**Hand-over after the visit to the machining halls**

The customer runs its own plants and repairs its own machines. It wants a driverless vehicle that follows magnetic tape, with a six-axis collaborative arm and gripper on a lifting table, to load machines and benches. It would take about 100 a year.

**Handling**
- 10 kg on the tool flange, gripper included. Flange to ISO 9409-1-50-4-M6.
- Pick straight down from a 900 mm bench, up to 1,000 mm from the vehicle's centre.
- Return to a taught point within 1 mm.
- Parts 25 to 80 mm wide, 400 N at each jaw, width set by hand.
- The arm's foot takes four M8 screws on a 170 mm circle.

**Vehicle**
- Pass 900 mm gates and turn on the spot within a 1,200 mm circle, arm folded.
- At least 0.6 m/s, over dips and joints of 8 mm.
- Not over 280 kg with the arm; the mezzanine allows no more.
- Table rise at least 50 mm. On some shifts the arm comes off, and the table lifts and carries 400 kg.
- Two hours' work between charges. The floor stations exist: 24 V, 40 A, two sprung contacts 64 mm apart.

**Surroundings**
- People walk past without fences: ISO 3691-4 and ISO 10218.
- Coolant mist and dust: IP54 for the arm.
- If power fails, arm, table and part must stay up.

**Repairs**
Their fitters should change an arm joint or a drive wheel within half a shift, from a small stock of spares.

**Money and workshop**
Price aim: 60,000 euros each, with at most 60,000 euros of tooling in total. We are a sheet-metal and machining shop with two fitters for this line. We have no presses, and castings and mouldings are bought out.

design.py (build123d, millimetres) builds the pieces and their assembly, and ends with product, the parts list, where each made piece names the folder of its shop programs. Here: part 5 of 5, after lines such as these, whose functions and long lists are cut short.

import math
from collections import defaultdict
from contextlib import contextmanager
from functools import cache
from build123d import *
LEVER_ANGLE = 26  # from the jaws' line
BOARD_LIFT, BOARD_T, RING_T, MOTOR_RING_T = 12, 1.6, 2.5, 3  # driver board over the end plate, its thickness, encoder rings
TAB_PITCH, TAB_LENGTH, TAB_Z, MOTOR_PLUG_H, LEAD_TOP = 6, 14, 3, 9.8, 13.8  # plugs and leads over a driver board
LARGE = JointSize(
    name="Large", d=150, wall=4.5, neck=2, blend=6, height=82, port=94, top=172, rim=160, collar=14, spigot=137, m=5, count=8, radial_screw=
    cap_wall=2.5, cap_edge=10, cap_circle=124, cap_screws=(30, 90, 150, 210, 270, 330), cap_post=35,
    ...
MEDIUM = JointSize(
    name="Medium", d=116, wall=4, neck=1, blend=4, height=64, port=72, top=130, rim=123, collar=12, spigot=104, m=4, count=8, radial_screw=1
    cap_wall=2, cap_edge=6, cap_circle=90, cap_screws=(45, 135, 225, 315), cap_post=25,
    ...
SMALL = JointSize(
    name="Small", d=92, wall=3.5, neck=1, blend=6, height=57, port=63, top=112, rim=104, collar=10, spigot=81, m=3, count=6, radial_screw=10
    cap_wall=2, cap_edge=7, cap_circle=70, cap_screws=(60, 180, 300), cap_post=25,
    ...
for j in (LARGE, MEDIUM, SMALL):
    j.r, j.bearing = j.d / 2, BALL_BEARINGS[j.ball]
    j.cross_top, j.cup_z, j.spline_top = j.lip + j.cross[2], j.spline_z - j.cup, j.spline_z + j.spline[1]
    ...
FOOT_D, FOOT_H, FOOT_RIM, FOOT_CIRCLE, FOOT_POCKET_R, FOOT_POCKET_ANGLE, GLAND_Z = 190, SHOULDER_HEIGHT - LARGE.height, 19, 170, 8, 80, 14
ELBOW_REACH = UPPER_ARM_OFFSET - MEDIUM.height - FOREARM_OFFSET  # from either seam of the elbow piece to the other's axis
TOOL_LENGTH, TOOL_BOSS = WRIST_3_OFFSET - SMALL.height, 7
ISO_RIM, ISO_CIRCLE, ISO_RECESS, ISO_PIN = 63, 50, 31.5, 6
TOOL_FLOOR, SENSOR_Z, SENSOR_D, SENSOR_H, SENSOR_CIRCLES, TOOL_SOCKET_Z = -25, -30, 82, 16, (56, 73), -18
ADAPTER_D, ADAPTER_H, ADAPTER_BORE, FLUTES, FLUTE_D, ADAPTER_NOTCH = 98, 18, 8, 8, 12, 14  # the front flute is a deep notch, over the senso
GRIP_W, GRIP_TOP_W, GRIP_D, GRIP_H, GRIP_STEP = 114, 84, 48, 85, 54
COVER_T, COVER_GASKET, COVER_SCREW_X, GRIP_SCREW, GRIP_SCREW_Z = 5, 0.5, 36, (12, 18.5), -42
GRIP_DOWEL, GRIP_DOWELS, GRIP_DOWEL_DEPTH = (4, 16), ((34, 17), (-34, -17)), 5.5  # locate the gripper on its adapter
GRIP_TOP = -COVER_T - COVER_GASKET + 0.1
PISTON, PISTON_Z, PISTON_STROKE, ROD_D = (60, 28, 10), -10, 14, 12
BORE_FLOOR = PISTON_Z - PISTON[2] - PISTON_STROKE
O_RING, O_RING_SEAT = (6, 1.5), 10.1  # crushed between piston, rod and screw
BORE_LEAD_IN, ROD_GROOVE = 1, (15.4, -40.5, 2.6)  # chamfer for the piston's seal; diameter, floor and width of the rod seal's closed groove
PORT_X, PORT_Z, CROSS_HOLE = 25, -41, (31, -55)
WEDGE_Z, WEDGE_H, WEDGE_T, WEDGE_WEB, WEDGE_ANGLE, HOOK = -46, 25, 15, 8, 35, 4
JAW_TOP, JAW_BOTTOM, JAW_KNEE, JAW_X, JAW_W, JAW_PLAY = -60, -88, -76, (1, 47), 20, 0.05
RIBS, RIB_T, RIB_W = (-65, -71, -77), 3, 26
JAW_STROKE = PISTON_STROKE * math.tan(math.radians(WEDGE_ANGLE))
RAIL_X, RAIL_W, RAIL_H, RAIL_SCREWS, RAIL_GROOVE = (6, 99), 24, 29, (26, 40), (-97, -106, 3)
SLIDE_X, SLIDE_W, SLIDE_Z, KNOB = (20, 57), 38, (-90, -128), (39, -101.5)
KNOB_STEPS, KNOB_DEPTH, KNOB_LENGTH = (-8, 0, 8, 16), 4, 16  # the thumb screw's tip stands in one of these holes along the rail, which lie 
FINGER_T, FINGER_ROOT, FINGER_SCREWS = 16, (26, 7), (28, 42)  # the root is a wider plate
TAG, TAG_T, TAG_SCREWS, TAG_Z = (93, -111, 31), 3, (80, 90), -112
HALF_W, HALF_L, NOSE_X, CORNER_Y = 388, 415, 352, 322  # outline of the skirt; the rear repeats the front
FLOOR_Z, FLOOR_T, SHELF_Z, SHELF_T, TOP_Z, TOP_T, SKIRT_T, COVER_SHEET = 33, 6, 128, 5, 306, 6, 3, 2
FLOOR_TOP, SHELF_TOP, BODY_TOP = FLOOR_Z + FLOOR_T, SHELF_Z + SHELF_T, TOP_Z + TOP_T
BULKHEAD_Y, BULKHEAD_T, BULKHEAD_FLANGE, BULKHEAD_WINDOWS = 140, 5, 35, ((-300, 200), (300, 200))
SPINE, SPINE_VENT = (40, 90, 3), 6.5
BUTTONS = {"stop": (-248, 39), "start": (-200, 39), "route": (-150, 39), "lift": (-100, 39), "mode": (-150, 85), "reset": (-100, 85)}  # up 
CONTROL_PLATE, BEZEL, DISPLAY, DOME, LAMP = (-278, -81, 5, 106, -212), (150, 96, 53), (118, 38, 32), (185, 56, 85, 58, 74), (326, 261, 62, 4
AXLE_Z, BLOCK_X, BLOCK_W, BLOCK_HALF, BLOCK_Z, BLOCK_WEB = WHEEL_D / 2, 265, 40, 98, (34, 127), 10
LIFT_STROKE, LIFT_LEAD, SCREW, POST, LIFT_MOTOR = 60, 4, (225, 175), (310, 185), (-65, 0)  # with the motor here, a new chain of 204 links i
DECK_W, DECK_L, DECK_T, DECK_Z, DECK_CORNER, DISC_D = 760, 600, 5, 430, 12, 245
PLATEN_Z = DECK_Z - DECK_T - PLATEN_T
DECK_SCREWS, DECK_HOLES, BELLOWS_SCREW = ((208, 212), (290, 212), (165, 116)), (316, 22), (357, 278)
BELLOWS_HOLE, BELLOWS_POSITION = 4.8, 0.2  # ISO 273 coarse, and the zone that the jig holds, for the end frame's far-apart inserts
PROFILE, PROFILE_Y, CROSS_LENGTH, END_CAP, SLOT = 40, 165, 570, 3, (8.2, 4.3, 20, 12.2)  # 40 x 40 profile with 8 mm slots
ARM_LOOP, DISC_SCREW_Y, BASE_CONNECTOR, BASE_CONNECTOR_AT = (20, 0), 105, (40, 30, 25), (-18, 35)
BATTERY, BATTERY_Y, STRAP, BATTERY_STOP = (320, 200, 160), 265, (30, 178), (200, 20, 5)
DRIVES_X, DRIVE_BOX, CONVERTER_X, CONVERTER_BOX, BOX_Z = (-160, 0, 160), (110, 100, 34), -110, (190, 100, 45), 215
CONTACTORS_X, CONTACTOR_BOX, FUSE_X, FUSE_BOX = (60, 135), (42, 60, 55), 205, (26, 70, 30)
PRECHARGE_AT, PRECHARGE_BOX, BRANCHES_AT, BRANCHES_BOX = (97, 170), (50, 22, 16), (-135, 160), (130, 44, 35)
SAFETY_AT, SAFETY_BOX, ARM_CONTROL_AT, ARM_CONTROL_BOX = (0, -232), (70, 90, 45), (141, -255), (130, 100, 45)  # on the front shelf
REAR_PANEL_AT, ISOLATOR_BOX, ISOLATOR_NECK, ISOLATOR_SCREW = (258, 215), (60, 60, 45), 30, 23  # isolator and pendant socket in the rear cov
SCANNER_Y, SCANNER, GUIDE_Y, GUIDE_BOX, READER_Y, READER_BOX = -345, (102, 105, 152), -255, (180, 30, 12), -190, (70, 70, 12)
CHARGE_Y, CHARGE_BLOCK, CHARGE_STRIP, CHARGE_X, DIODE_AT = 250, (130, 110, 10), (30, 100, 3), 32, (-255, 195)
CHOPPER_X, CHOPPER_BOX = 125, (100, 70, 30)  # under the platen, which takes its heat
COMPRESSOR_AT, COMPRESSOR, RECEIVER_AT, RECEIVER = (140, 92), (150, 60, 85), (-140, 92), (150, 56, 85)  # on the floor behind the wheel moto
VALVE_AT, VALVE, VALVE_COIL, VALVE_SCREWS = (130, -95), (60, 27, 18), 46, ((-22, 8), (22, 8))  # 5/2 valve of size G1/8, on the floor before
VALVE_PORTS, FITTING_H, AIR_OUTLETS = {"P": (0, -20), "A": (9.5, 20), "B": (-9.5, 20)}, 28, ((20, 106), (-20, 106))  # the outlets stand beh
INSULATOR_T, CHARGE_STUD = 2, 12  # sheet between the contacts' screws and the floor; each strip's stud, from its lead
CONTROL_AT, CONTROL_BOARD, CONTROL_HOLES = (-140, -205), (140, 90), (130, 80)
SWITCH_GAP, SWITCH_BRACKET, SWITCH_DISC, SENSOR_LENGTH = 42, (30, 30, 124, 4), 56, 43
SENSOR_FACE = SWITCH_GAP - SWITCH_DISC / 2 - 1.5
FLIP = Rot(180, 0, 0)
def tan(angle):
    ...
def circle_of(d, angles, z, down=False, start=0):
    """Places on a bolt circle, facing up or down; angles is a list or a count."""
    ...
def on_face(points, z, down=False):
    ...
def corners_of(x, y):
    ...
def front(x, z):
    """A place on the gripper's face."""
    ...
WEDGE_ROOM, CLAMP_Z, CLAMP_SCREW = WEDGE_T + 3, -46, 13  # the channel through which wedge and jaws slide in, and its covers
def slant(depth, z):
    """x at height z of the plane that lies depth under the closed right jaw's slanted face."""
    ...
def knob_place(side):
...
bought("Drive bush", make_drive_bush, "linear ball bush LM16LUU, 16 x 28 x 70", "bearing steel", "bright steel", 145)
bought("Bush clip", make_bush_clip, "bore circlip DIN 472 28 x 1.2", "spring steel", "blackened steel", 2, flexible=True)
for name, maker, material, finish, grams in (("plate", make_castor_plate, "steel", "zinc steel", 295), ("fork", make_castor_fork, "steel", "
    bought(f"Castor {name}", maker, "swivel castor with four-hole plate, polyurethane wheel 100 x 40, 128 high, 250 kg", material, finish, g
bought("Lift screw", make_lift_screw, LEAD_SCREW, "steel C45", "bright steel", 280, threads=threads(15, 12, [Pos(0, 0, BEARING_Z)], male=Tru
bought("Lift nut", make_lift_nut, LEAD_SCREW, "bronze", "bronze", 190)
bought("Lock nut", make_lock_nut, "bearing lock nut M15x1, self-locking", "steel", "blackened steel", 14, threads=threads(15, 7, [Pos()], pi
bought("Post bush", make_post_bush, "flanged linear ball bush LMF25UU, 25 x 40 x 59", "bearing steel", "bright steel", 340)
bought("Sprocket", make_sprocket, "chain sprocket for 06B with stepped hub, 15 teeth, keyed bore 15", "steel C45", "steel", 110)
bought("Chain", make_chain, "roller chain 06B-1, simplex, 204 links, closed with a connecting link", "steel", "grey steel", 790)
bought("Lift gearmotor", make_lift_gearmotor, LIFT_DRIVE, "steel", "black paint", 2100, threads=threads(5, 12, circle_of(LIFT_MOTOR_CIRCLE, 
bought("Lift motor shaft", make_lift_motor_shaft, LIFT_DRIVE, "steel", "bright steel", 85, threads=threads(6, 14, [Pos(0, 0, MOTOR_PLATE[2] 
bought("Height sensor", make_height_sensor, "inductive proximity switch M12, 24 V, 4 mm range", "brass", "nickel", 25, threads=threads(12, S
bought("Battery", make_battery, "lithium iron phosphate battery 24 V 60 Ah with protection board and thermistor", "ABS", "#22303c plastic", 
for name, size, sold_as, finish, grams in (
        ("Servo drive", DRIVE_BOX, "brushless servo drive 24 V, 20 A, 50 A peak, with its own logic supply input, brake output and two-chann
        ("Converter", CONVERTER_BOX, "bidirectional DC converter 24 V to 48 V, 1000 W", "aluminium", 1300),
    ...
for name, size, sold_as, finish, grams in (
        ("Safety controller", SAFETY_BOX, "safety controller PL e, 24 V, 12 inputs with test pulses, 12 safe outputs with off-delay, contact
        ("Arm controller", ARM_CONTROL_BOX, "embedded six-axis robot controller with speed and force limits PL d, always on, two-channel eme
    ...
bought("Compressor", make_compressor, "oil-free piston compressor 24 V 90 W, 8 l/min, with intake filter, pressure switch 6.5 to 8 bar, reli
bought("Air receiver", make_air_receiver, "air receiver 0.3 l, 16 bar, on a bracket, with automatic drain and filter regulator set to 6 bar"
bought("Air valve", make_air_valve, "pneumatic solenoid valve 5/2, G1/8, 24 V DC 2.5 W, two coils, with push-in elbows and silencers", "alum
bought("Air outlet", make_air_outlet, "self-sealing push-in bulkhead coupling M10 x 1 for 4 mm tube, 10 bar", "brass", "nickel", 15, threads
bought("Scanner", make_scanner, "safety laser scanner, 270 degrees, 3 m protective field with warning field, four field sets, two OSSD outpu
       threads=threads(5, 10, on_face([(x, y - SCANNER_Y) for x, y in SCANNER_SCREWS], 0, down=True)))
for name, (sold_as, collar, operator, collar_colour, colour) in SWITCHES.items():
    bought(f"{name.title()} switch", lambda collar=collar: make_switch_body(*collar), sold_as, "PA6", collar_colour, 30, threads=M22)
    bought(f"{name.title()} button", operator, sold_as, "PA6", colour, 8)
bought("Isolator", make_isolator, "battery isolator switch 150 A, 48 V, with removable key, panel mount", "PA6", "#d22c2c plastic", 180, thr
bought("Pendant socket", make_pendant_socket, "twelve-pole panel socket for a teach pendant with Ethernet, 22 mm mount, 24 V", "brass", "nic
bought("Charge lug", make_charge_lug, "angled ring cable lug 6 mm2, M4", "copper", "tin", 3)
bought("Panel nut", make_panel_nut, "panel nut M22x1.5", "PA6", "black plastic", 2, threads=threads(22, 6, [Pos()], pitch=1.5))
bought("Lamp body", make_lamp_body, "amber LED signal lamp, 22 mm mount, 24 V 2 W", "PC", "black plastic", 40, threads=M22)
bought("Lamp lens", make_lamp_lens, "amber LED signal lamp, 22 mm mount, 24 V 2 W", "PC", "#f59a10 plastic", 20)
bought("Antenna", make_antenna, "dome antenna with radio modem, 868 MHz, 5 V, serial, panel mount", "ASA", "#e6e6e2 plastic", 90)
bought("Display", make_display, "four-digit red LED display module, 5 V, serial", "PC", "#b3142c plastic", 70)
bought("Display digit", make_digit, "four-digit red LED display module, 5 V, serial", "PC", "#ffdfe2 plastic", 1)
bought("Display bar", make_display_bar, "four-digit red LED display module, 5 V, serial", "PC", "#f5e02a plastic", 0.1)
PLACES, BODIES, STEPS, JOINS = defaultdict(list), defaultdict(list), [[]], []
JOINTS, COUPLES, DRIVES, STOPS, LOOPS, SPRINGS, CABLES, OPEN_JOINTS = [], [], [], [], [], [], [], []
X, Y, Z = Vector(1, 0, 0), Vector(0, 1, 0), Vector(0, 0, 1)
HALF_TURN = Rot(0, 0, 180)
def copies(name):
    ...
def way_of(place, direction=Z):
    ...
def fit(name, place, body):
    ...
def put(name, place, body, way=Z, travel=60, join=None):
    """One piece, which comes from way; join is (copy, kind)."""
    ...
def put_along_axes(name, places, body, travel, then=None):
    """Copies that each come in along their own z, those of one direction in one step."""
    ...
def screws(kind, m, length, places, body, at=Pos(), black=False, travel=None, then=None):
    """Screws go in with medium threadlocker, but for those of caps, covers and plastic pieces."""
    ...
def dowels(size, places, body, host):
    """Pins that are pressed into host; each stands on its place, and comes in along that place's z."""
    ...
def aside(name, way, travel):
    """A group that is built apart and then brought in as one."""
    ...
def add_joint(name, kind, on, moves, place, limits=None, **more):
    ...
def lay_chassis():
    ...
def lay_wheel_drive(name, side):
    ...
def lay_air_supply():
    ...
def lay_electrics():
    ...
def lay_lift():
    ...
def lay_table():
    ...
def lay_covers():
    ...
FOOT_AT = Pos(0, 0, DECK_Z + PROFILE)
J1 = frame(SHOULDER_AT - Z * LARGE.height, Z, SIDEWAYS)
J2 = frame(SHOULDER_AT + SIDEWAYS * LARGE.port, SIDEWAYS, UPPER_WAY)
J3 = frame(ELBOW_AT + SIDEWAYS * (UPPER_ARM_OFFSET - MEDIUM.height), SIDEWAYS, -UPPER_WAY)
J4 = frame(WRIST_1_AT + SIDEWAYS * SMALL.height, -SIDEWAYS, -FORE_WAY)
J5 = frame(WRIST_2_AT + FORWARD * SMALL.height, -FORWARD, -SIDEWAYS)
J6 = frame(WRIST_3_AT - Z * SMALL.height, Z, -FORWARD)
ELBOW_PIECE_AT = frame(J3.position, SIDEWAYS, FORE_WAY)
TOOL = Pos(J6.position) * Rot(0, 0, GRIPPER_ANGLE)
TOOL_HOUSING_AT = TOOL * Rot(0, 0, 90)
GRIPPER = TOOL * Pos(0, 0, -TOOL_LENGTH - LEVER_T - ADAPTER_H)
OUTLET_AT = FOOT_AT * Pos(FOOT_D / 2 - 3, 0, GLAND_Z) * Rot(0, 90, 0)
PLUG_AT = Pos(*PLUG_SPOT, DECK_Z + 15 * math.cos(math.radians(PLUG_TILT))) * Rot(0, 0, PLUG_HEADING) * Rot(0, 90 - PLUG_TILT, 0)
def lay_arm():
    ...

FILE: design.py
def lay_gripper():
    h, g, sides = "hand", GRIPPER, (("right", GRIPPER), ("left", GRIPPER * HALF_TURN))
    slope = Vector(tan(WEDGE_ANGLE), 0, 1).normalized()
    put("Side lever", TOOL * Pos(0, 0, -TOOL_LENGTH) * Rot(0, 0, LEVER_ANGLE), h, -Z, 40)
    put("Adapter", g, h, -Z, 30)
    screws("Cap screw", 6, 22, circle_of(ISO_CIRCLE, 4, ADAPTER_BORE, down=True), h, g, travel=40)
    with aside("gripper", -Z, 30):
        housing = put("Gripper housing", g, h)
        with aside("wedge and jaws", way_of(g, X), GRIP_W):
            wedge = put("Wedge", g, "piston")
            jaws = [put("Base jaw", at, f"{name} jaw", way_of(at, slope), 60) for name, at in sides]
        dowels(GRIP_DOWEL, [g * p for p in on_face(GRIP_DOWELS, GRIP_TOP - GRIP_DOWEL_DEPTH)], h, housing)
        STEPS[-1].append({"put": [fit("Rod seal", g * Pos(0, 0, ROD_GROOVE[1] + ROD_GROOVE[2] / 2), h)], "in_place": "opened"})
        put("Piston rod", g, "piston", Z, 50)
        put("O-ring", g * Pos(0, 0, PISTON_Z - PISTON[2] + 0.4 * O_RING[1]), "piston", Z, 30)
        with aside("piston", Z, 25):
            piston = put("Piston", g, "piston")
            STEPS[-1].append({"put": [fit("Piston seal", g, "piston")], "in_place": "opened"})
        screws("Countersunk screw", 6, 45, [Pos(0, 0, PISTON_Z)], "piston", g)
        put("Gripper gasket", g * Pos(0, 0, GRIP_TOP - 0.05), h, Z, 20)
        put("Gripper cover", g, h, Z, 20)
        screws("Countersunk screw", 4, 12, on_face([(COVER_SCREW_X, 0), (-COVER_SCREW_X, 0)], 0), h, g)
        put_along_axes("Air elbow", [g * front(s * PORT_X, PORT_Z) for s in (1, -1)], h, 10)
        for _, at in sides:
            put("Sensor clamp", clamp := at * Pos(GRIP_TOP_W / 2, 0, CLAMP_Z) * Rot(0, 90, 0), h, way_of(clamp), 25)
            screws("Countersunk screw", 3, 8, on_face([(0, CLAMP_SCREW), (0, -CLAMP_SCREW)], 4), h, clamp)
    screws("Cap screw", 4, 50, on_face(corners_of(*GRIP_SCREW), GRIP_SCREW_Z, down=True), h, g, travel=100)
    add_joint("grip", "slide", h, "piston", g * Pos(0, 0, BORE_FLOOR) * FLIP, [0, PISTON_STROKE])
    STOPS.extend([{"joint": "grip", "at": 0, "between": [wedge, housing]}, {"joint": "grip", "at": PISTON_STROKE, "between": [piston, housing]}])
    DRIVES.append({"joint": "grip", "by": [housing, piston], "rated": 840, "peak": 1100, "speed": 200})  # 14 cm2 at 6 and 8 bar
    for (name, at), jaw in zip(sides, jaws):
        body, hook = f"{name} jaw", at * Pos(slant(1.5 * HOOK, JAW_TOP - 5), 0, JAW_TOP - 5)
        put("Jaw rail", at, body, -Z, 30)
        screws("Cap screw", 5, 30, on_face([(x, 0) for x in RAIL_SCREWS], JAW_BOTTOM - RAIL_H + 7, down=True), body, at, travel=45)
        with aside(f"{name} finger", way_of(at, X), 90):
            put("Jaw slide", at, body)
            put("Finger", at, body, -Z, 20)
            screws("Countersunk screw", 5, 20, on_face([(x, 0) for x in FINGER_SCREWS], JAW_BOTTOM - RAIL_H - JAW_PLAY), body, at)
        # Locks the slide to the rail. For another width it is turned back, and driven into another hole.
        put_along_axes("Thumb screw", [at * knob_place(-1 if name == "right" else 1) * Pos(0, 0, KNOB_LENGTH - (SLIDE_W - RAIL_W) / 2 - RAIL_GROOVE[2] - KNOB_DEPTH)], body, 15)
        add_joint(body, "slide", h, body, at * Pos(25, 0, RIBS[1]) * Rot(0, 90, 0), [0, JAW_STROKE])

        LOOPS.append({"between": ["piston", body], "type": "slot", "at": hook.position, "axis": way_of(at, Y), "along": way_of(at, slope)})
    put("Tag", g * Pos(0, RAIL_W / 2 + TAG_T, 0) * Rot(90, 0, 0), "right jaw", way_of(g, Y), 20)
    screws("Cap screw", 3, 8, [Pos(x, RAIL_W / 2 + TAG_T, TAG_Z) * Rot(-90, 0, 0) for x in TAG_SCREWS], "right jaw", g)


def leg(body, at, *points):
    """Corners of a cable's way that move with body, given in the frame at."""
    return [(body, (at * Pos(*p)).position) for p in points]


def cable(d, finish, corners):
    """A cable from corner to corner. Each bend is as wide as the straights beside it allow, up to five diameters."""
    points = [p for _, p in corners]
    ways = [(b - a).normalized() for a, b in zip(points, points[1:])]
    leans = [0, *[tan(a.get_angle(b) / 2) for a, b in zip(ways, ways[1:])], 0]
    room = [(b - a).length / max(p + q, 0.001) for a, b, p, q in zip(points, points[1:], leans, leans[1:])]
    through = [[corners[0][0], points[0], ways[0]]]
    for k, (body, corner) in enumerate(corners[1:], 1):
        back = leans[k] * min(5 * d, *room[k - 1:k + 1])
        for point, way in ((corner - ways[k - 1] * back, ways[k - 1]), *[(corner + way * back, way) for way in ways[k:k + 1]]):
            if (point - through[-1][1]).length > 0.1:
                through.append([body, point, way])
    CABLES.append({"d": d, "finish": finish, "through": through})


STRANDS = {"red": (-1.2, 0.8), "black": (1.2, 0.8), "blue": (0, -1.3)}  # plus, minus and the data bus, as they lie in a wrist's cable tube
BUS_D = 2


def inlet(j, colour):
    """Where a strand from the cable tube ends on a driver board; the two blades point along +y."""
    return {"red": (2 - j.socket_x, -1), "black": (2 - j.socket_x - TAB_PITCH, -1), "blue": (-j.socket_x - 2, -TAB_PITCH)}[colour]


def outlet(j, colour):
    """Where a strand from the port ends; the two blades point along +x."""
    return {"red": (j.socket_x - 2, 0), "black": (j.socket_x - 2, TAB_PITCH), "blue": (j.socket_x + 2, -TAB_PITCH)}[colour]


def through_tube(j, at, case, out, colour):
    """From outside a joint's output flange up its cable tube. The supply cores reach their blades in a loose loop, which gives when the joint turns."""
    (x, y), (u, v), board = (c * j.core / SMALL.core for c in STRANDS[colour]), inlet(j, colour), j.board_z + BOARD_T
    top, loop = board + LEAD_TOP, v + TAB_LENGTH + 3 * j.core + 3 * (colour == "black")
    ends = [(u, v, top), (u, v, board)] if colour == "blue" else [(x, loop, top), (u, loop, board + TAB_Z + 3), (u, v, board + TAB_Z)]
    return leg(out, at, (x, y, -j.collar), (x, y, 0)) + leg(case, at, (x, y, j.tube_top - 15), (x, y, top), *ends)


def to_port(j, at, case, colour):
    """From the driver board past the end plate's notch and down to the middle of the port."""
    (u, v), board = outlet(j, colour), j.board_z + BOARD_T
    start = [(u, v, board), (u, v, board + LEAD_TOP)] if colour == "blue" else [(u, v, board + TAB_Z)]
    return leg(case, at, *start, (j.drop_x, v, start[-1][2]), (j.drop_x, v, j.height))


def lay_arm_cables(sources):
    """48 V and the data bus go from the base connector from driver to driver, as three single strands whose slim plugs pass the cable tubes one after the other."""
    for k, (colour, source) in enumerate(zip(STRANDS, sources), -1):
        tube, port, finish = lambda *joint: through_tube(*joint, colour), lambda *joint: to_port(*joint, colour), f"{colour} rubber"
        heavy, light = (BUS_D if colour == "blue" else j.core for j in (LARGE, SMALL))
        socket = lambda y, z: leg("table", Pos(*BASE_CONNECTOR_AT, DECK_Z), (4 * k, y, BASE_CONNECTOR[2] + z), (4 * k, y, BASE_CONNECTOR[2]))
        cable(heavy, finish, source + socket(-14, 22))
        cable(heavy, finish, leg("table", FOOT_AT, (FOOT_D / 2 - 15, 3 * k, GLAND_Z), (50, 3 * k, GLAND_Z), (30, BASE_CONNECTOR_AT[1] + 14 + 3 * k, GLAND_Z)) + socket(14, PROFILE + GLAND_Z - BASE_CONNECTOR[2]))
        cable(heavy, finish, socket(0, 45)[::-1] + tube(LARGE, J1, "shoulder", "table"))
        cable(heavy, finish, port(LARGE, J1, "shoulder") + tube(LARGE, J2, "upper arm", "shoulder")[1:])
        cable(heavy, finish, port(LARGE, J2, "upper arm") + port(MEDIUM, J3, "upper arm")[::-1])
        cable(light, finish, tube(MEDIUM, J3, "upper arm", "forearm")[::-1] + leg("forearm", ELBOW_PIECE_AT, (0, 3 * k, -ELBOW_REACH)) + port(SMALL, J4, "forearm")[::-1])
        cable(light, finish, port(SMALL, J5, "wrist 1") + tube(SMALL, J4, "forearm", "wrist 1")[1:])
        cable(light, finish, port(SMALL, J6, "wrist 2") + tube(SMALL, J5, "wrist 1", "wrist 2")[1:])
        cable(light, finish, tube(SMALL, J6, "wrist 2", "hand")[::-1] + leg("hand", J6, (*STRANDS[colour], SENSOR_Z)))
    for s, colour in ((1, "red"), (-1, "black")):  # from the base connector's second output to the brake chopper
        (x, y), top, under = BASE_CONNECTOR_AT, DECK_Z + BASE_CONNECTOR[2], PLATEN_Z - CHOPPER_BOX[2] + 8
        cable(LARGE.core, f"{colour} rubber", leg("table", Pos(), (x + 10, y + 3 * s, top), (x + 10, y + 3 * s, top + 14), (ARM_LOOP[0] + 3.2 * s, 2, top + 14), (ARM_LOOP[0] + 3.2 * s, 2, under),
                                                  (ARM_LOOP[0] + 35, 12 - 3 * s, under), (CHOPPER_X - CHOPPER_BOX[1] / 2, 12 - 3 * s, under)))
    cable(2.5, "grey rubber", leg("hand", TOOL_HOUSING_AT, (5, 0, SENSOR_Z), (5, 0, TOOL_SOCKET_Z), (SMALL.r - 8, 0, TOOL_SOCKET_Z)))
    behind = PROFILE_Y + 10
    cable(9, "light grey rubber", leg("table", PLUG_AT, (0, 0, 94), (0, 0, 135)) + leg("table", FOOT_AT, (60, behind, 24)) + leg("table", OUTLET_AT, (0, behind - 65, 19), (0, 20, 19)))


def fixed(*points):
    return leg("chassis", Pos(), *points)


FRONT_PLANE, REAR_PLANE = BULKHEAD_T + DRIVE_BOX[2] / 2 - BULKHEAD_Y, BULKHEAD_Y - BULKHEAD_T - FUSE_BOX[2] / 2  # in which the units' side terminals lie
DRIVE_FACE, FUSE_FACE, CONTACTOR_FACE, CONVERTER_FACE, BRANCH_FACE = (BULKHEAD_Y - BULKHEAD_T - box[2] for box in (DRIVE_BOX, FUSE_BOX, CONTACTOR_BOX, CONVERTER_BOX, BRANCHES_BOX))
FUSE_SIDE, DRIVE_SIDE = -FUSE_X - FUSE_BOX[0] / 2, DRIVES_X[0] - DRIVE_BOX[0] / 2


def lay_power_cables():
    pole_x, pole_y, pole_z = -BATTERY[0] / 2 - 12, BATTERY_Y + 55, SHELF_TOP + 70
    isolator, studs = -REAR_PANEL_AT[0], HALF_L - COVER_SHEET - ISOLATOR_BOX[2]
    first, second, converter, resistor = -CONTACTORS_X[1], -CONTACTORS_X[0], -CONVERTER_X, -PRECHARGE_AT[0]
    bar, bar_z, high, bow = -BRANCHES_AT[0] - BRANCHES_BOX[0] / 2, BRANCHES_AT[1], BOX_Z + 30, CONTACTOR_FACE - 32
    for colour, corners in (  # 16 mm2
            ("red", [(pole_x, pole_y + 8, pole_z), (isolator + 20, pole_y + 8, pole_z), (isolator + 20, studs, pole_z)]),
            ("red", [(isolator - 20, studs, pole_z), (isolator - 20, REAR_PLANE - 6, pole_z), (FUSE_SIDE, REAR_PLANE - 6, pole_z)]),
            ("red", [(-FUSE_X, FUSE_FACE, BOX_Z), (-FUSE_X, bow, BOX_Z), (first - 10, bow, high), (first - 10, CONTACTOR_FACE, high)]),
            ("red", [(first + 10, CONTACTOR_FACE, high), (first + 10, bow, high), (second - 10, bow, high), (second - 10, CONTACTOR_FACE, high)]),
            ("red", [(second + 10, CONTACTOR_FACE, high), (second + 10, bow, high), (bar + 10, bow, bar_z + 12), (bar + 10, BRANCH_FACE, bar_z + 12)]),
            ("black", [(pole_x, pole_y - 8, pole_z), (-215, pole_y - 8, pole_z), (-300, pole_y - 35, 175), (-300, REAR_PLANE - 8, 175), (-230, REAR_PLANE - 8, bar_z - 14), (bar, REAR_PLANE - 8, bar_z - 14)])):
        cable(8, f"{colour} rubber", fixed(*corners))
    for x, side in ((first, -1), (second, 1)):  # the precharge resistor bridges the second contactor
        cable(2.5, "red rubber", fixed((x - 16 * side, REAR_PLANE + 7, BOX_Z - 10), (x - 16 * side, REAR_PLANE + 7, PRECHARGE_AT[1] + PRECHARGE_BOX[1] / 2)))
    for colour, dz in (("red", 12), ("black", -12)):  # each load has its own fuse and its own return: 4 mm2 to a drive, 10 mm2 to the converter
        for k, x in enumerate(DRIVES_X):
            start, lane, z = bar + 25 + 12 * k, -50 - 9 * k, BOX_Z - 28 + dz
            turn = [(start, lane, bar_z + dz), (x + 35, lane, z)] if k < 2 else [(start, 20, bar_z + dz), (x + 35, -40, z)]
            cable(4.5, f"{colour} rubber", fixed((start, BRANCH_FACE, bar_z + dz), *turn, (x + 35, -DRIVE_FACE, z)))
        x = bar + 75 + dz / 2
        cable(6.5, f"{colour} rubber", fixed((x, BRANCH_FACE, bar_z + dz), (x, bow, bar_z + dz), (x, bow, high - 25), (x, CONVERTER_FACE, high - 25)))
    x = bar + 110  # 48 V to the arm's fuse
    cable(LARGE.core, "red rubber", fixed((x, CONVERTER_FACE, high - 25), (x, bow + 20, high - 25), (x, bow + 20, bar_z + 12), (x, BRANCH_FACE, bar_z + 12)))
    for name, x in (("right", DRIVES_X[2]), ("left", DRIVES_X[0])):  # phases, brake and encoder in one sheath
        cable(7, "orange rubber", fixed((x, FRONT_PLANE, BOX_Z - DRIVE_BOX[1] / 2), (x, FRONT_PLANE, AXLE_Z)) + leg(f"{name} drive", Pos(), (x, -36, AXLE_Z)))
    cable(6, "orange rubber", fixed((-12, -DRIVE_FACE, 215), (-12, 0, 215), (LIFT_MOTOR[0] + 28.5, 0, 215)))
    for side, colour in ((1, "red"), (-1, "black")):  # from the charging strips
        x, y = side * CHARGE_X, 215 + 8 * side
        under = [(x, CHARGE_Y, FLOOR_Z - INSULATOR_T - 1), (x, CHARGE_Y, 80 + 6 * side), (-130, y - 10, 80 + 6 * side), (-205, y - 4, 80 + 6 * side)]
        over = [(-200, pole_y - 14, pole_z - 6 * side), (pole_x, pole_y - 14, pole_z - 6 * side)]
        through_diode = [[*under, (-205, y, SHELF_TOP + 20), (DIODE_AT[0] + FUSE_BOX[0] / 2, y, SHELF_TOP + 20)], [(DIODE_AT[0], y, SHELF_TOP + FUSE_BOX[2]), (DIODE_AT[0], y, pole_z - 6), *over]]
        for corners in through_diode if colour == "red" else [[*under, (-205, y, pole_z + 6), *over]]:
            cable(5, f"{colour} rubber", fixed(*corners))
    return [fixed((bar + 122, BRANCH_FACE, bar_z + 12), (bar + 122, 4, bar_z + 12), (converter, 4, 200)), fixed((converter + 10, CONVERTER_FACE, 275), (converter + 10, 0, 275), (converter + 10, 0, 200))]


def lay_hoses():
    """Compressor > receiver > valve in 6 mm tube, over the spine; from the valve, two of 4 mm hang in a loop under the table, which takes up the lift's stroke."""
    (cx, cy), (rx, ry), (vx, vy), over = COMPRESSOR_AT, RECEIVER_AT, VALVE_AT, FLOOR_TOP + SPINE[1] + 6
    head, inlet_x, outlet_x, fitting = cx + 25 - COMPRESSOR[0] / 2, rx + RECEIVER[0] / 3, rx - RECEIVER[0] / 3, FLOOR_TOP + FITTING_H
    cable(6, "blue rubber", fixed((head - 6, cy, FLOOR_TOP + COMPRESSOR[2] - 3), (45, cy, FLOOR_TOP + COMPRESSOR[2] - 3), (25, cy, over), (inlet_x, ry, over), (inlet_x, ry, FLOOR_TOP + RECEIVER[2] - 15)))
    x, y = vx + VALVE_PORTS["P"][0], vy + VALVE_PORTS["P"][1]
    cable(6, "blue rubber", fixed((outlet_x + 15, ry, FLOOR_TOP + RECEIVER[2] - 14), (outlet_x + 45, ry, FLOOR_TOP + RECEIVER[2] - 14), (-70, 62, over), (0, 62, over), (0, y, over), (x, y, over), (x, y, fitting)))
    for port, (u, v), s in zip("AB", AIR_OUTLETS, (1, -1)):
        x, y, lane, rise = vx + VALVE_PORTS[port][0], vy + VALVE_PORTS[port][1], -20 + 3 * s, (ARM_LOOP[0] + 3 * s, -14)
        cable(4, "blue rubber", fixed((x, y, fitting), (x, y, over), (x, lane, over), (x, lane, 186 + 3 * s)) +
              leg("table", Pos(), (*rise, 186 + 3 * s), (*rise, 350), (u / 2, 40, PLATEN_Z - 28), (u, v, PLATEN_Z - 28), (u, v, DECK_Z - 18)))
    for dx, colour in ((-5, "red"), (5, "black")):  # 1.5 mm2 from the branch fuse block to the compressor's pressure switch
        x, y = cx + COMPRESSOR[0] / 4 + dx, cy + 12
        cable(3, f"{colour} rubber", fixed((x, y, BRANCHES_AT[1] - BRANCHES_BOX[1] / 2), (x, y, FLOOR_TOP + COMPRESSOR[2])))


def lay_cables():
    def from_board(name, z):
        x, y = CONTROL_AT[0] + CONTROL_SOCKETS[name][0], CONTROL_AT[1] + CONTROL_SOCKETS[name][1]
        return fixed((x, y, SHELF_TOP + BOARD_LIFT + BOARD_T), (x, y, z))

    def from_unit(spot, dx, dy, z):
        """Up from a terminal on top of the safety controller or the arm's controller."""
        return fixed((spot[0] + dx, spot[1] + dy, SHELF_TOP + SAFETY_BOX[2]), (spot[0] + dx, spot[1] + dy, z))

    supply = lay_power_cables()
    behind = {**{name: (on_panel(*point, 1), 44) for name, point in BUTTONS.items()}, "left lamp": (lamp_place(-1), 25), "right lamp": (lamp_place(1), 25),
              "display": (on_panel(0, DISPLAY[2]), 16), "antenna": (on_panel(*DOME[:2]), 10)}
    for name, (at, depth) in behind.items():
        tail = leg("chassis", at, (0, 0, -depth - 25), (0, 0, -depth))
        if name in CONTROL_SOCKETS:
            cable(3, "grey rubber", from_board(name, tail[0][1].Z) + tail)
    for name, shift, dy in (("stop", -4, -36), ("stop", 4, -28), ("reset", 0, -20)):  # each of the stop button's two contacts has a lead of its own
        tail = leg("chassis", behind[name][0], (shift, 0, -69), (shift, 0, -44))
        cable(3, "yellow rubber", from_unit(SAFETY_AT, -28, dy, tail[0][1].Z) + tail)
    cable(5, "yellow rubber", from_unit(SAFETY_AT, 0, -25, 205) + fixed((0, SCANNER_Y + 20, 215), (0, SCANNER_Y + 20, FLOOR_TOP + SCANNER[2])))
    for dy in (-20, -30):  # the arm's emergency stop and its protective stop, two channels each
        cable(4, "yellow rubber", from_unit(SAFETY_AT, 28, dy, 200) + from_unit(ARM_CONTROL_AT, -50, dy + 23, 200)[::-1])
    for s in (1, -1):  # the air valve's two coils
        x, coil = WIRE_HOLE[0] + 18 * s, VALVE_AT[0] + s * (VALVE[0] + VALVE_COIL) / 2
        cable(3, "grey rubber", from_unit(ARM_CONTROL_AT, 10 * s - 20, 42, 195) + fixed((x, WIRE_HOLE[1] + 8, 195), (x, WIRE_HOLE[1] + 8, 95), (coil, VALVE_AT[1], 80), (coil, VALVE_AT[1], FLOOR_TOP + VALVE[2])))
    cable(3, "grey rubber", from_board("safety", 195) + from_unit(SAFETY_AT, -28, 10, 195)[::-1])
    cable(3, "grey rubber", from_board("arm", 208) + from_unit(ARM_CONTROL_AT, -50, 40, 208)[::-1])
    window, lane = -286, -BULKHEAD_Y - 16
    for name, z, y, x in (("supply", 215, REAR_PLANE - 8, FUSE_SIDE), ("drives", 226, FRONT_PLANE, DRIVE_SIDE)):
        cable(3, "grey rubber", from_board(name, z) + fixed((window, lane, z), (window, y, z), (x, y, z)))
    for k, x in enumerate(CONTACTORS_X[::-1]):  # coil and mirror contact of each contactor
        z, y, over = 232 + 5 * k, 40 - 5 * k, BOX_Z + 62
        cable(3, "yellow rubber", from_unit(SAFETY_AT, -20 + 8 * k, 36, z) + fixed((window, lane, z), (window, -100, z), (window - 10, 0, over), (-x, y, over), (-x, REAR_PLANE - 15, over), (-x, REAR_PLANE - 15, BOX_Z + 50)))
    cable(4, "yellow rubber", from_unit(SAFETY_AT, -28, 28, 200) + fixed((window, lane - 6, 200), (window, FRONT_PLANE, 200), (DRIVE_SIDE, FRONT_PLANE, 200)))  # both channels of safe torque off
    for d, colour, z in ((3, "grey", BOX_Z + 20), (4, "yellow", 200)):  # from drive to drive
        for a, b in zip(DRIVES_X, DRIVES_X[1:]):
            cable(d, f"{colour} rubber", fixed((a + DRIVE_BOX[0] / 2, FRONT_PLANE, z), (b - DRIVE_BOX[0] / 2, FRONT_PLANE, z)))
    for name, y, x in (("guide", GUIDE_Y, WIRE_HOLE[0] + 8), ("reader", READER_Y, WIRE_HOLE[0] - 8)):
        cable(3, "grey rubber", from_board(name, 168) + fixed((x, WIRE_HOLE[1], 168), (x, WIRE_HOLE[1], 80), (0, y, 80), (0, y, FLOOR_Z)))
    inner = POST[0] - SWITCH_DISC / 2 - 10
    for name, z, lane_z in zip(("low", "high"), SWITCH_HEIGHTS, (215, 226)):
        tail = POST[1] + SWITCH_GAP + SENSOR_LENGTH - SENSOR_FACE
        cable(3, "grey rubber", from_board(name, lane_z) + fixed((-window, lane, lane_z), (-window, 100, lane_z), (inner, 150, lane_z), (inner, tail - 45, lane_z), (inner, tail + 15, z),
                                                                 (POST[0] - 4, tail + 15, z), (POST[0] - 4, tail, z)))
    cable(5, "grey rubber", from_unit(ARM_CONTROL_AT, 50, 30, 200) + fixed((290, lane - 30, 200), (290, 100, 180), (inner + 4, 150, 180), (REAR_PANEL_AT[0], 300, REAR_PANEL_AT[1]), (REAR_PANEL_AT[0], HALF_L - 25, REAR_PANEL_AT[1])))
    # The arm's three strands hang in a loop under the table, which takes up the lift's stroke.
    bus = from_unit(ARM_CONTROL_AT, 50, 42, 236) + fixed((-window, lane - 20, 236), (-window, -35, 236), (-CONVERTER_X + 20, -4, 200))
    rise = lambda y: leg("table", Pos(ARM_LOOP[0], y), (0, 0, 200), (0, 0, DECK_Z + BASE_CONNECTOR[2] + 22))
    lay_arm_cables([source + rise(y) for source, y in zip([*supply, bus], (4, 0, -4))])


if __name__ == "__main__":
    lay_chassis()
    lay_wheel_drive("right", Pos())
    lay_wheel_drive("left", HALF_TURN)
    lay_air_supply()
    lay_electrics()
    lay_lift()
    lay_table()
    lay_covers()
    lay_arm()
    lay_gripper()
    lay_cables()
    lay_hoses()
    assembly = Compound(children=[
        *copies("Floor plate"),  # Floor plate
        *copies("Spine"),  # Spine
        *copies("Bulkhead"),  # Bulkhead
        *copies("Front shelf"),  # Front shelf
        *copies("Pillar"),  # Pillar
        *copies("Skirt"),  # Skirt
        *copies("Clinch nut"),  # Clinch nut
        *copies("Rear shelf"),  # Rear shelf
        *copies("Floor bush"),  # Floor bush
        *copies("Castor plate"),  # Castor plate
        *copies("Castor fork"),  # Castor fork
        *copies("Castor wheel"),  # Castor wheel
        *copies("Cap screw M8x20"),  # Cap screw M8x20
        *copies("Castor nut"),  # Castor nut
        *copies("Guide sensor"),  # Guide sensor
        *copies("Button screw M5x10"),  # Button screw M5x10
        *copies("Tag reader"),  # Tag reader
        *copies("Charge insulator"),  # Charge insulator
        *copies("Charge block"),  # Charge block
        *copies("Countersunk screw M5x20"),  # Countersunk screw M5x20
        *copies("Charge strip"),  # Charge strip
        *copies("Countersunk screw M4x10"),  # Countersunk screw M4x10
        *copies("Charge lug"),  # Charge lug
        *copies("Lug nut"),  # Lug nut
        *copies("Countersunk screw M4x12"),  # Countersunk screw M4x12
        *copies("Drive block"),  # Drive block
        *copies("Drive bush"),  # Drive bush
        *copies("Bush clip"),  # Bush clip
        *copies("Wheel gearmotor"),  # Wheel gearmotor
        *copies("Wheel axle"),  # Wheel axle
        *copies("Countersunk screw M6x20"),  # Countersunk screw M6x20
        *copies("Wheel hub"),  # Wheel hub
        *copies("Tyre"),  # Tyre
        *copies("Hub washer"),  # Hub washer
        *copies("Cap screw M6x16"),  # Cap screw M6x16
        *copies("Wheel spring"),  # Wheel spring
        *copies("Spring shaft"),  # Spring shaft
        *copies("Button screw M8x20"),  # Button screw M8x20
        *copies("Compressor"),  # Compressor
        *copies("Button screw M4x8"),  # Button screw M4x8
        *copies("Air receiver"),  # Air receiver
        *copies("Air valve"),  # Air valve
        *copies("Cap screw M3x25"),  # Cap screw M3x25
        *copies("Servo drive"),  # Servo drive
        *copies("Button screw M4x10"),  # Button screw M4x10
        *copies("Converter"),  # Converter
        *copies("Fuse holder"),  # Fuse holder
        *copies("Contactor"),  # Contactor
        *copies("Precharge resistor"),  # Precharge resistor
        *copies("Branch fuse block"),  # Branch fuse block
        *copies("Scanner"),  # Scanner
        *copies("Countersunk screw M5x14"),  # Countersunk screw M5x14
        *copies("Standoff M3x12"),  # Standoff M3x12
        *copies("Control board"),  # Control board
        *copies("Cap screw M3x6"),  # Cap screw M3x6
        *copies("Safety controller"),  # Safety controller
        *copies("Arm controller"),  # Arm controller
        *copies("Charge diode"),  # Charge diode
        *copies("Battery stop"),  # Battery stop
        *copies("Battery"),  # Battery
        *copies("Battery strap"),  # Battery strap
        *copies("Button screw M5x8"),  # Button screw M5x8
        *copies("Top plate"),  # Top plate
        *copies("Bearing cup"),  # Bearing cup
        *copies("Bearing 3202 outer ring"),  # Bearing 3202 outer ring
        *copies("Bearing 3202 inner ring"),  # Bearing 3202 inner ring
        *copies("Countersunk screw M6x16"),  # Countersunk screw M6x16
        *copies("Lift screw"),  # Lift screw
        *copies("Lift nut"),  # Lift nut
        *copies("Nut sleeve"),  # Nut sleeve
        *copies("Sprocket"),  # Sprocket
        *copies("Lock nut"),  # Lock nut
        *copies("Motor plate"),  # Motor plate
        *copies("Lift gearmotor"),  # Lift gearmotor
        *copies("Lift motor shaft"),  # Lift motor shaft
        *copies("Countersunk screw M5x16"),  # Countersunk screw M5x16
        *copies("Chain guide"),  # Chain guide
        *copies("Button screw M6x12"),  # Button screw M6x12
        *copies("Chain"),  # Chain
        *copies("Post bush"),  # Post bush
        *copies("Cap screw M5x14"),  # Cap screw M5x14
        *copies("Guide post"),  # Guide post
        *copies("Switch disc"),  # Switch disc
        *copies("Cap screw M8x16"),  # Cap screw M8x16
        *copies("Stop washer"),  # Stop washer
        *copies("Switch bracket"),  # Switch bracket
        *copies("Height sensor"),  # Height sensor
        *copies("Sensor nut"),  # Sensor nut
        *copies("Countersunk screw M5x12"),  # Countersunk screw M5x12
        *copies("Black button screw M5x8"),  # Black button screw M5x8
        *copies("Frame wall"),  # Frame wall
        *copies("Frame side"),  # Frame side
        *copies("Frame rib"),  # Frame rib
        *copies("Frame foot"),  # Frame foot
        *copies("Bellows pin"),  # Bellows pin
        *copies("Foot washer"),  # Foot washer
        *copies("Black cap screw M8x35"),  # Black cap screw M8x35
        *copies("Eye bolt"),  # Eye bolt
        *copies("Platen"),  # Platen
        *copies("Brake chopper"),  # Brake chopper
        *copies("Button screw M10x20"),  # Button screw M10x20
        *copies("Button screw M6x16"),  # Button screw M6x16
        *copies("Bellows"),  # Bellows
        *copies("Bellows base frame"),  # Bellows base frame
        *copies("Bellows top frame"),  # Bellows top frame
        *copies("Deck"),  # Deck
        *copies("Runner profile"),  # Runner profile
        *copies("Slot nut"),  # Slot nut
        *copies("Cross profile"),  # Cross profile
        *copies("Profile cap"),  # Profile cap
        *copies("Foot"),  # Foot
        *copies("Dowel 8x30"),  # Dowel 8x30
        *copies("Black cap screw M8x30"),  # Black cap screw M8x30
        *copies("Button screw M8x16"),  # Button screw M8x16
        *copies("Centre disc"),  # Centre disc
        *copies("Disc bush"),  # Disc bush
        *copies("Base connector"),  # Base connector
        *copies("Air outlet"),  # Air outlet
        *copies("Black countersunk screw M6x16"),  # Black countersunk screw M6x16
        *copies("Black countersunk screw M4x10"),  # Black countersunk screw M4x10
        *copies("Fascia"),  # Fascia
        *copies("Control plate"),  # Control plate
        *copies("Display bezel"),  # Display bezel
        *copies("Display digit"),  # Display digit
        *copies("Display bar"),  # Display bar
        *copies("Display"),  # Display
        *copies("Stop switch"),  # Stop switch
        *copies("Stop button"),  # Stop button
        *copies("Panel nut"),  # Panel nut
        *copies("Start switch"),  # Start switch
        *copies("Start button"),  # Start button
        *copies("Route switch"),  # Route switch
        *copies("Route button"),  # Route button
        *copies("Lift switch"),  # Lift switch
        *copies("Lift button"),  # Lift button
        *copies("Mode switch"),  # Mode switch
        *copies("Mode button"),  # Mode button
        *copies("Reset switch"),  # Reset switch
        *copies("Reset button"),  # Reset button
        *copies("Lamp body"),  # Lamp body
        *copies("Lamp lens"),  # Lamp lens
        *copies("Antenna"),  # Antenna
        *copies("Black button screw M4x8"),  # Black button screw M4x8
        *copies("Rear cover"),  # Rear cover
        *copies("Isolator"),  # Isolator
        *copies("Pendant socket"),  # Pendant socket
        *copies("Side cover"),  # Side cover
        *copies("Cable outlet"),  # Cable outlet
        *copies("Arm plug"),  # Arm plug
        *copies("Plug ring"),  # Plug ring
        *copies("Plug boot"),  # Plug boot
        *copies("Large housing"),  # Large housing
        *copies("Large stator carrier"),  # Large stator carrier
        *copies("Bearing 6805 outer ring"),  # Bearing 6805 outer ring
        *copies("Bearing 6805 inner ring"),  # Bearing 6805 inner ring
        *copies("Large bearing retainer"),  # Large bearing retainer
        *copies("Button screw M3x6"),  # Button screw M3x6
        *copies("Large stator stack"),  # Large stator stack
        *copies("Large stator winding"),  # Large stator winding
        *copies("Large motor shaft"),  # Large motor shaft
        *copies("Large tube seal"),  # Large tube seal
        *copies("Large tube bush"),  # Large tube bush
        *copies("Large rotor"),  # Large rotor
        *copies("Large wave washer"),  # Large wave washer
        *copies("Large end plate"),  # Large end plate
        *copies("Countersunk screw M3x10"),  # Countersunk screw M3x10
        *copies("Lead bush"),  # Lead bush
        *copies("Shaft key"),  # Shaft key
        *copies("Large wave generator"),  # Large wave generator
        *copies("Large circular spline"),  # Large circular spline
        *copies("Large gear case"),  # Large gear case
        *copies("Dowel 5x16"),  # Dowel 5x16
        *copies("Cap screw M5x45"),  # Cap screw M5x45
        *copies("Large output hub"),  # Large output hub
        *copies("Dowel 6x20"),  # Dowel 6x20
        *copies("Large cable tube"),  # Large cable tube
        *copies("Large flexspline"),  # Large flexspline
        *copies("Large crossed roller outer ring"),  # Large crossed roller outer ring
        *copies("Large crossed roller inner ring"),  # Large crossed roller inner ring
        *copies("Large lip seal"),  # Large lip seal
        *copies("Large output flange"),  # Large output flange
        *copies("Large liner"),  # Large liner
        *copies("Cap screw M6x30"),  # Cap screw M6x30
        *copies("Large shim"),  # Large shim
        *copies("Large disc spring"),  # Large disc spring
        *copies("Large thrust washer"),  # Large thrust washer
        *copies("Large brake star"),  # Large brake star

        *copies("Large circlip"),  # Large circlip
        *copies("Large motor encoder ring"),  # Large motor encoder ring
        *copies("Set screw M2x4"),  # Set screw M2x4
        *copies("Brake solenoid"),  # Brake solenoid
        *copies("Brake pin"),  # Brake pin
        *copies("Cap screw M2.5x5"),  # Cap screw M2.5x5
        *copies("Heat block"),  # Heat block
        *copies("Countersunk screw M3x16"),  # Countersunk screw M3x16
        *copies("Gap pad"),  # Gap pad
        *copies("Large driver board"),  # Large driver board
        *copies("Large ring carrier"),  # Large ring carrier
        *copies("Large output encoder ring"),  # Large output encoder ring
        *copies("Set screw M3x4"),  # Set screw M3x4
        *copies("Standoff M3x35"),  # Standoff M3x35
        *copies("Large band"),  # Large band
        *copies("Upper arm tube"),  # Upper arm tube
        *copies("Shoulder end"),  # Shoulder end
        *copies("Elbow end"),  # Elbow end
        *copies("Medium housing"),  # Medium housing
        *copies("Medium stator carrier"),  # Medium stator carrier
        *copies("Medium stator stack"),  # Medium stator stack
        *copies("Medium stator winding"),  # Medium stator winding
        *copies("Medium motor shaft"),  # Medium motor shaft
        *copies("Medium rotor"),  # Medium rotor
        *copies("Medium end plate"),  # Medium end plate
        *copies("Medium wave generator"),  # Medium wave generator
        *copies("Medium circular spline"),  # Medium circular spline
        *copies("Medium gear case"),  # Medium gear case
        *copies("Dowel 4x12"),  # Dowel 4x12
        *copies("Cap screw M4x35"),  # Cap screw M4x35
        *copies("Medium output hub"),  # Medium output hub
        *copies("Medium cable tube"),  # Medium cable tube
        *copies("Medium flexspline"),  # Medium flexspline
        *copies("Medium crossed roller outer ring"),  # Medium crossed roller outer ring
        *copies("Medium crossed roller inner ring"),  # Medium crossed roller inner ring
        *copies("Countersunk screw M4x16"),  # Countersunk screw M4x16
        *copies("Medium lip seal"),  # Medium lip seal
        *copies("Medium output flange"),  # Medium output flange
        *copies("Cap screw M5x25"),  # Cap screw M5x25
        *copies("Standoff M3x25"),  # Standoff M3x25
        *copies("Medium band"),  # Medium band
        *copies("Elbow piece"),  # Elbow piece
        *copies("Forearm tube"),  # Forearm tube
        *copies("Forearm root"),  # Forearm root
        *copies("Forearm end"),  # Forearm end
        *copies("Small housing"),  # Small housing
        *copies("Small stator carrier"),  # Small stator carrier
        *copies("Bearing 6803 outer ring"),  # Bearing 6803 outer ring
        *copies("Bearing 6803 inner ring"),  # Bearing 6803 inner ring
        *copies("Small bearing retainer"),  # Small bearing retainer
        *copies("Small stator stack"),  # Small stator stack
        *copies("Small stator winding"),  # Small stator winding
        *copies("Small motor shaft"),  # Small motor shaft
        *copies("Small tube seal"),  # Small tube seal
        *copies("Small tube bush"),  # Small tube bush
        *copies("Small rotor"),  # Small rotor
        *copies("Small wave washer"),  # Small wave washer
        *copies("Small end plate"),  # Small end plate
        *copies("Small wave generator"),  # Small wave generator
        *copies("Small circular spline"),  # Small circular spline
        *copies("Small gear case"),  # Small gear case
        *copies("Dowel 3x10"),  # Dowel 3x10
        *copies("Cap screw M3x30"),  # Cap screw M3x30
        *copies("Small output hub"),  # Small output hub
        *copies("Small cable tube"),  # Small cable tube
        *copies("Small flexspline"),  # Small flexspline
        *copies("Cap screw M5x12"),  # Cap screw M5x12
        *copies("Small crossed roller outer ring"),  # Small crossed roller outer ring
        *copies("Small crossed roller inner ring"),  # Small crossed roller inner ring
        *copies("Countersunk screw M3x12"),  # Countersunk screw M3x12
        *copies("Small lip seal"),  # Small lip seal
        *copies("Small output flange"),  # Small output flange
        *copies("Small liner"),  # Small liner
        *copies("Cap screw M4x20"),  # Cap screw M4x20
        *copies("Small shim"),  # Small shim
        *copies("Small disc spring"),  # Small disc spring
        *copies("Small thrust washer"),  # Small thrust washer
        *copies("Small brake star"),  # Small brake star
        *copies("Small circlip"),  # Small circlip
        *copies("Small motor encoder ring"),  # Small motor encoder ring
        *copies("Small driver board"),  # Small driver board
        *copies("Small ring carrier"),  # Small ring carrier
        *copies("Small output encoder ring"),  # Small output encoder ring
        *copies("Small band"),  # Small band
        *copies("Long wrist housing"),  # Long wrist housing
        *copies("Tool housing"),  # Tool housing
        *copies("Force sensor"),  # Force sensor
        *copies("Tool flange"),  # Tool flange
        *copies("Tool socket"),  # Tool socket
        *copies("Large cap gasket"),  # Large cap gasket
        *copies("Large cap"),  # Large cap
        *copies("Black cap screw M3x8"),  # Black cap screw M3x8
        *copies("Medium cap gasket"),  # Medium cap gasket
        *copies("Medium cap"),  # Medium cap
        *copies("Small cap gasket"),  # Small cap gasket
        *copies("Small cap"),  # Small cap
        *copies("Dowel"),  # Dowel
        *copies("Side lever"),  # Side lever
        *copies("Adapter"),  # Adapter
        *copies("Cap screw M6x22"),  # Cap screw M6x22
        *copies("Gripper housing"),  # Gripper housing
        *copies("Wedge"),  # Wedge
        *copies("Base jaw"),  # Base jaw
        *copies("Dowel 4x16"),  # Dowel 4x16
        *copies("Rod seal"),  # Rod seal
        *copies("Piston rod"),  # Piston rod
        *copies("O-ring"),  # O-ring
        *copies("Piston"),  # Piston
        *copies("Piston seal"),  # Piston seal
        *copies("Countersunk screw M6x45"),  # Countersunk screw M6x45
        *copies("Gripper gasket"),  # Gripper gasket
        *copies("Gripper cover"),  # Gripper cover
        *copies("Air elbow"),  # Air elbow
        *copies("Sensor clamp"),  # Sensor clamp
        *copies("Countersunk screw M3x8"),  # Countersunk screw M3x8
        *copies("Cap screw M4x50"),  # Cap screw M4x50
        *copies("Jaw rail"),  # Jaw rail
        *copies("Cap screw M5x30"),  # Cap screw M5x30
        *copies("Jaw slide"),  # Jaw slide
        *copies("Finger"),  # Finger
        *copies("Thumb screw"),  # Thumb screw
        *copies("Tag"),  # Tag
        *copies("Cap screw M3x8"),  # Cap screw M3x8
    ])

    product = {
        "name": "Tape-guided lifting vehicle with a six-axis collaborative arm and gripper",
        "yearly": 100,
        "pieces": PIECES, "bodies": BODIES, "joins": JOINS, "joints": JOINTS, "couples": COUPLES, "loops": LOOPS, "stops": STOPS, "springs": SPRINGS, "drives": DRIVES,
        "tolerances": {"Deck": {"general": "ISO 2768-mK", "features": [{"at": [x, y, 1], "position": BELLOWS_POSITION} for x, y in corners_of(*BELLOWS_SCREW)]}},
        "slings": [["Bellows-1", "chassis", "table"]],
        "rolls": {"along": [0, -1, 0], "wheels": [["right wheel", "Tyre-1"], ["left wheel", "Tyre-2"], *[[f"castor wheel {k}", f"Castor wheel-{k}"] for k in range(1, 5)]]},
        "tools": [{"on": "Tool flange-1", "at": (TOOL * Pos(0, 0, -TOOL_LENGTH)).position, "payload_kg": 10}],
        # Supply rails
        #   24 V, 100 A: battery (60 Ah) > isolator in the rear cover > strip fuse > two contactors in series > plus bar of the branch fuse block; the minus bar goes straight to the battery. 16 mm2.
        #     The first contactor closes first, and the resistor across the second charges the capacitors before that one follows.
        #   24 V branches, each with its own return to the minus bar: 30 A and 4 mm2 to each servo drive, 60 A and 10 mm2 to the converter, 10 A and 1.5 mm2 to the compressor.
        #   24 V, 2 A for the controls: blade fuse > selector (off in the middle) > control board > safety controller with scanner and contactor coils, the logic of the drives,
        #     arm controller, sensors and lamps. The board makes 5 V for display and radio and 3.3 V for itself. With the selector off, nothing draws current.
        #   Charging, 40 A: copper strips > studs and lugs > diode and fuse > battery; the diode keeps the strips dead.
        #   48 V, 20 A: converter > 20 A fuse > base connector > driver board to driver board through the six hollow shafts; each board makes its own 12 V and 3.3 V.
        #     Single fine-stranded ETFE cores: 2.5 mm2 as far as the elbow, 1.5 mm2 beyond. They end in blade receptacles of two widths, so that the poles can't be swapped.
        #     Braking: the brake chopper hangs on the base connector's second output, on the arm's side of its back-feed protection, fuse and contactors. It holds the rail at 54 V,
        #     under the drivers' 63 V, and takes 1450 W; shoulder and elbow return 720 W at most, and 410 J in one lowering.
        #   24 V, 2 A at the tool socket: from the force sensor, which hangs on the driver of wrist 3.
        # Stop circuit (yellow cables): two monitored channels, category 3, PL d, in the safety controller and apart from the control board
        #   Inputs: both contacts of the stop button, each on its own test pulse and lead; both OSSD outputs and the warning output of the scanner; both mirror contacts; the reset button.
        #   Outputs: one for each contactor coil; two for the safe torque off of the three drives; two for the arm's emergency stop and two for its protective stop; two for the scanner's field selection.
        #   Stop button: wheels, lift and arm brake under power. After 0.5 s torque goes off, both contactors open, and the brakes fall in at a standstill. Only the reset button
        #     restarts, and only if both mirror contacts and both channels have shown that they opened.
        #   Scanner: the warning field slows the vehicle. The protective field stops wheels and lift under power and then takes their torque off; the contactors stay in,
        #     and the arm stops under power by its protective stop input. Narrower fields are chosen for docking and for work at a station.
        #   Arm: the scanner sees only the front half, so the arm doesn't rely on it. On the vehicle's supply its controller's own two-channel limits, 250 mm/s and 150 N at tool and elbow,
        #     hold at all times, and no input or bus message lifts them. The drives' top speeds are for a cabinet controller on the grey lead, behind a fence.
        # Loads and inputs
        #   Wheel motors (17 A, 40 A peak) with brakes and encoders, lift motor (11 A) with encoder: one servo drive each (20 A, 50 A peak), orange cables.
        #   Joint motors (base and shoulder 16 A, 21 A peak; elbow 12.5 A, 18 A peak; wrists 3.6 A, held to 6 A peak), brake solenoids and both encoders: the driver board
        #     of the same joint, laid out for the peak; the encoder chips sit on it, facing the rings.
        #   The blue strand is the CAN bus from the arm controller to all six drivers; grey cables carry CAN and signals on the vehicle, and reach the pendant socket in the rear cover.
        #   The other buttons, lamps, display, antenna, guide sensor, tag reader and both height sensors: one socket each on the control board.
        #   The grey lead on the deck runs through its gland to the base connector's second input. It lies unplugged and dead until a cabinet controller takes the arm over.
        # Air (blue hoses): compressor (4 A, run by its own pressure switch) > non-return valve > receiver > regulator, 6 bar > 5/2 valve > two self-sealing outlets behind the foot.
        #   The arm controller pulses the valve's two coils. Without current the spool stays where it is and the receiver keeps its air, so that the grip holds through a stop.
        #   A stroke takes 0.25 l of free air, and the compressor gives 8 l a minute. The twin 4 mm hose from the outlets to the gripper's elbows is clipped on outside the arm for work;
        "cables": CABLES,
        "order": STEPS[0],
        "show": [
            {"move": {"roll": 400}, "seconds": 1.2},
            {"move": {"lift": LIFT_STROKE, "base": 70, "grip": PISTON_STROKE}, "seconds": 1.2},
            {"move": {"shoulder": -50, "elbow": -25, "wrist 1": -75, "wrist 3": -90}, "seconds": 1.4},
            {"move": {"grip": 0}, "seconds": 0.4},
            {"move": {"shoulder": 0, "elbow": 0, "wrist 1": 0, "wrist 2": 60, "base": -60}, "seconds": 1.5},
            {"move": {"base": 0, "wrist 2": 0, "wrist 3": 0, "lift": 0, "roll": 0}, "seconds": 1.3}],
        "spec": {"grams": 255000, "size": [780, 830, None], "volts": 24, "mates": [["Foot-1", "PCD 170"], ["Tool flange-1", "PCD 50"]],
                 "work": [{"drive": "grip", "by": "fluid", "out": "right jaw", "travel": round(JAW_STROKE, 1), "newtons": 400, "rated": 840}]},
    }
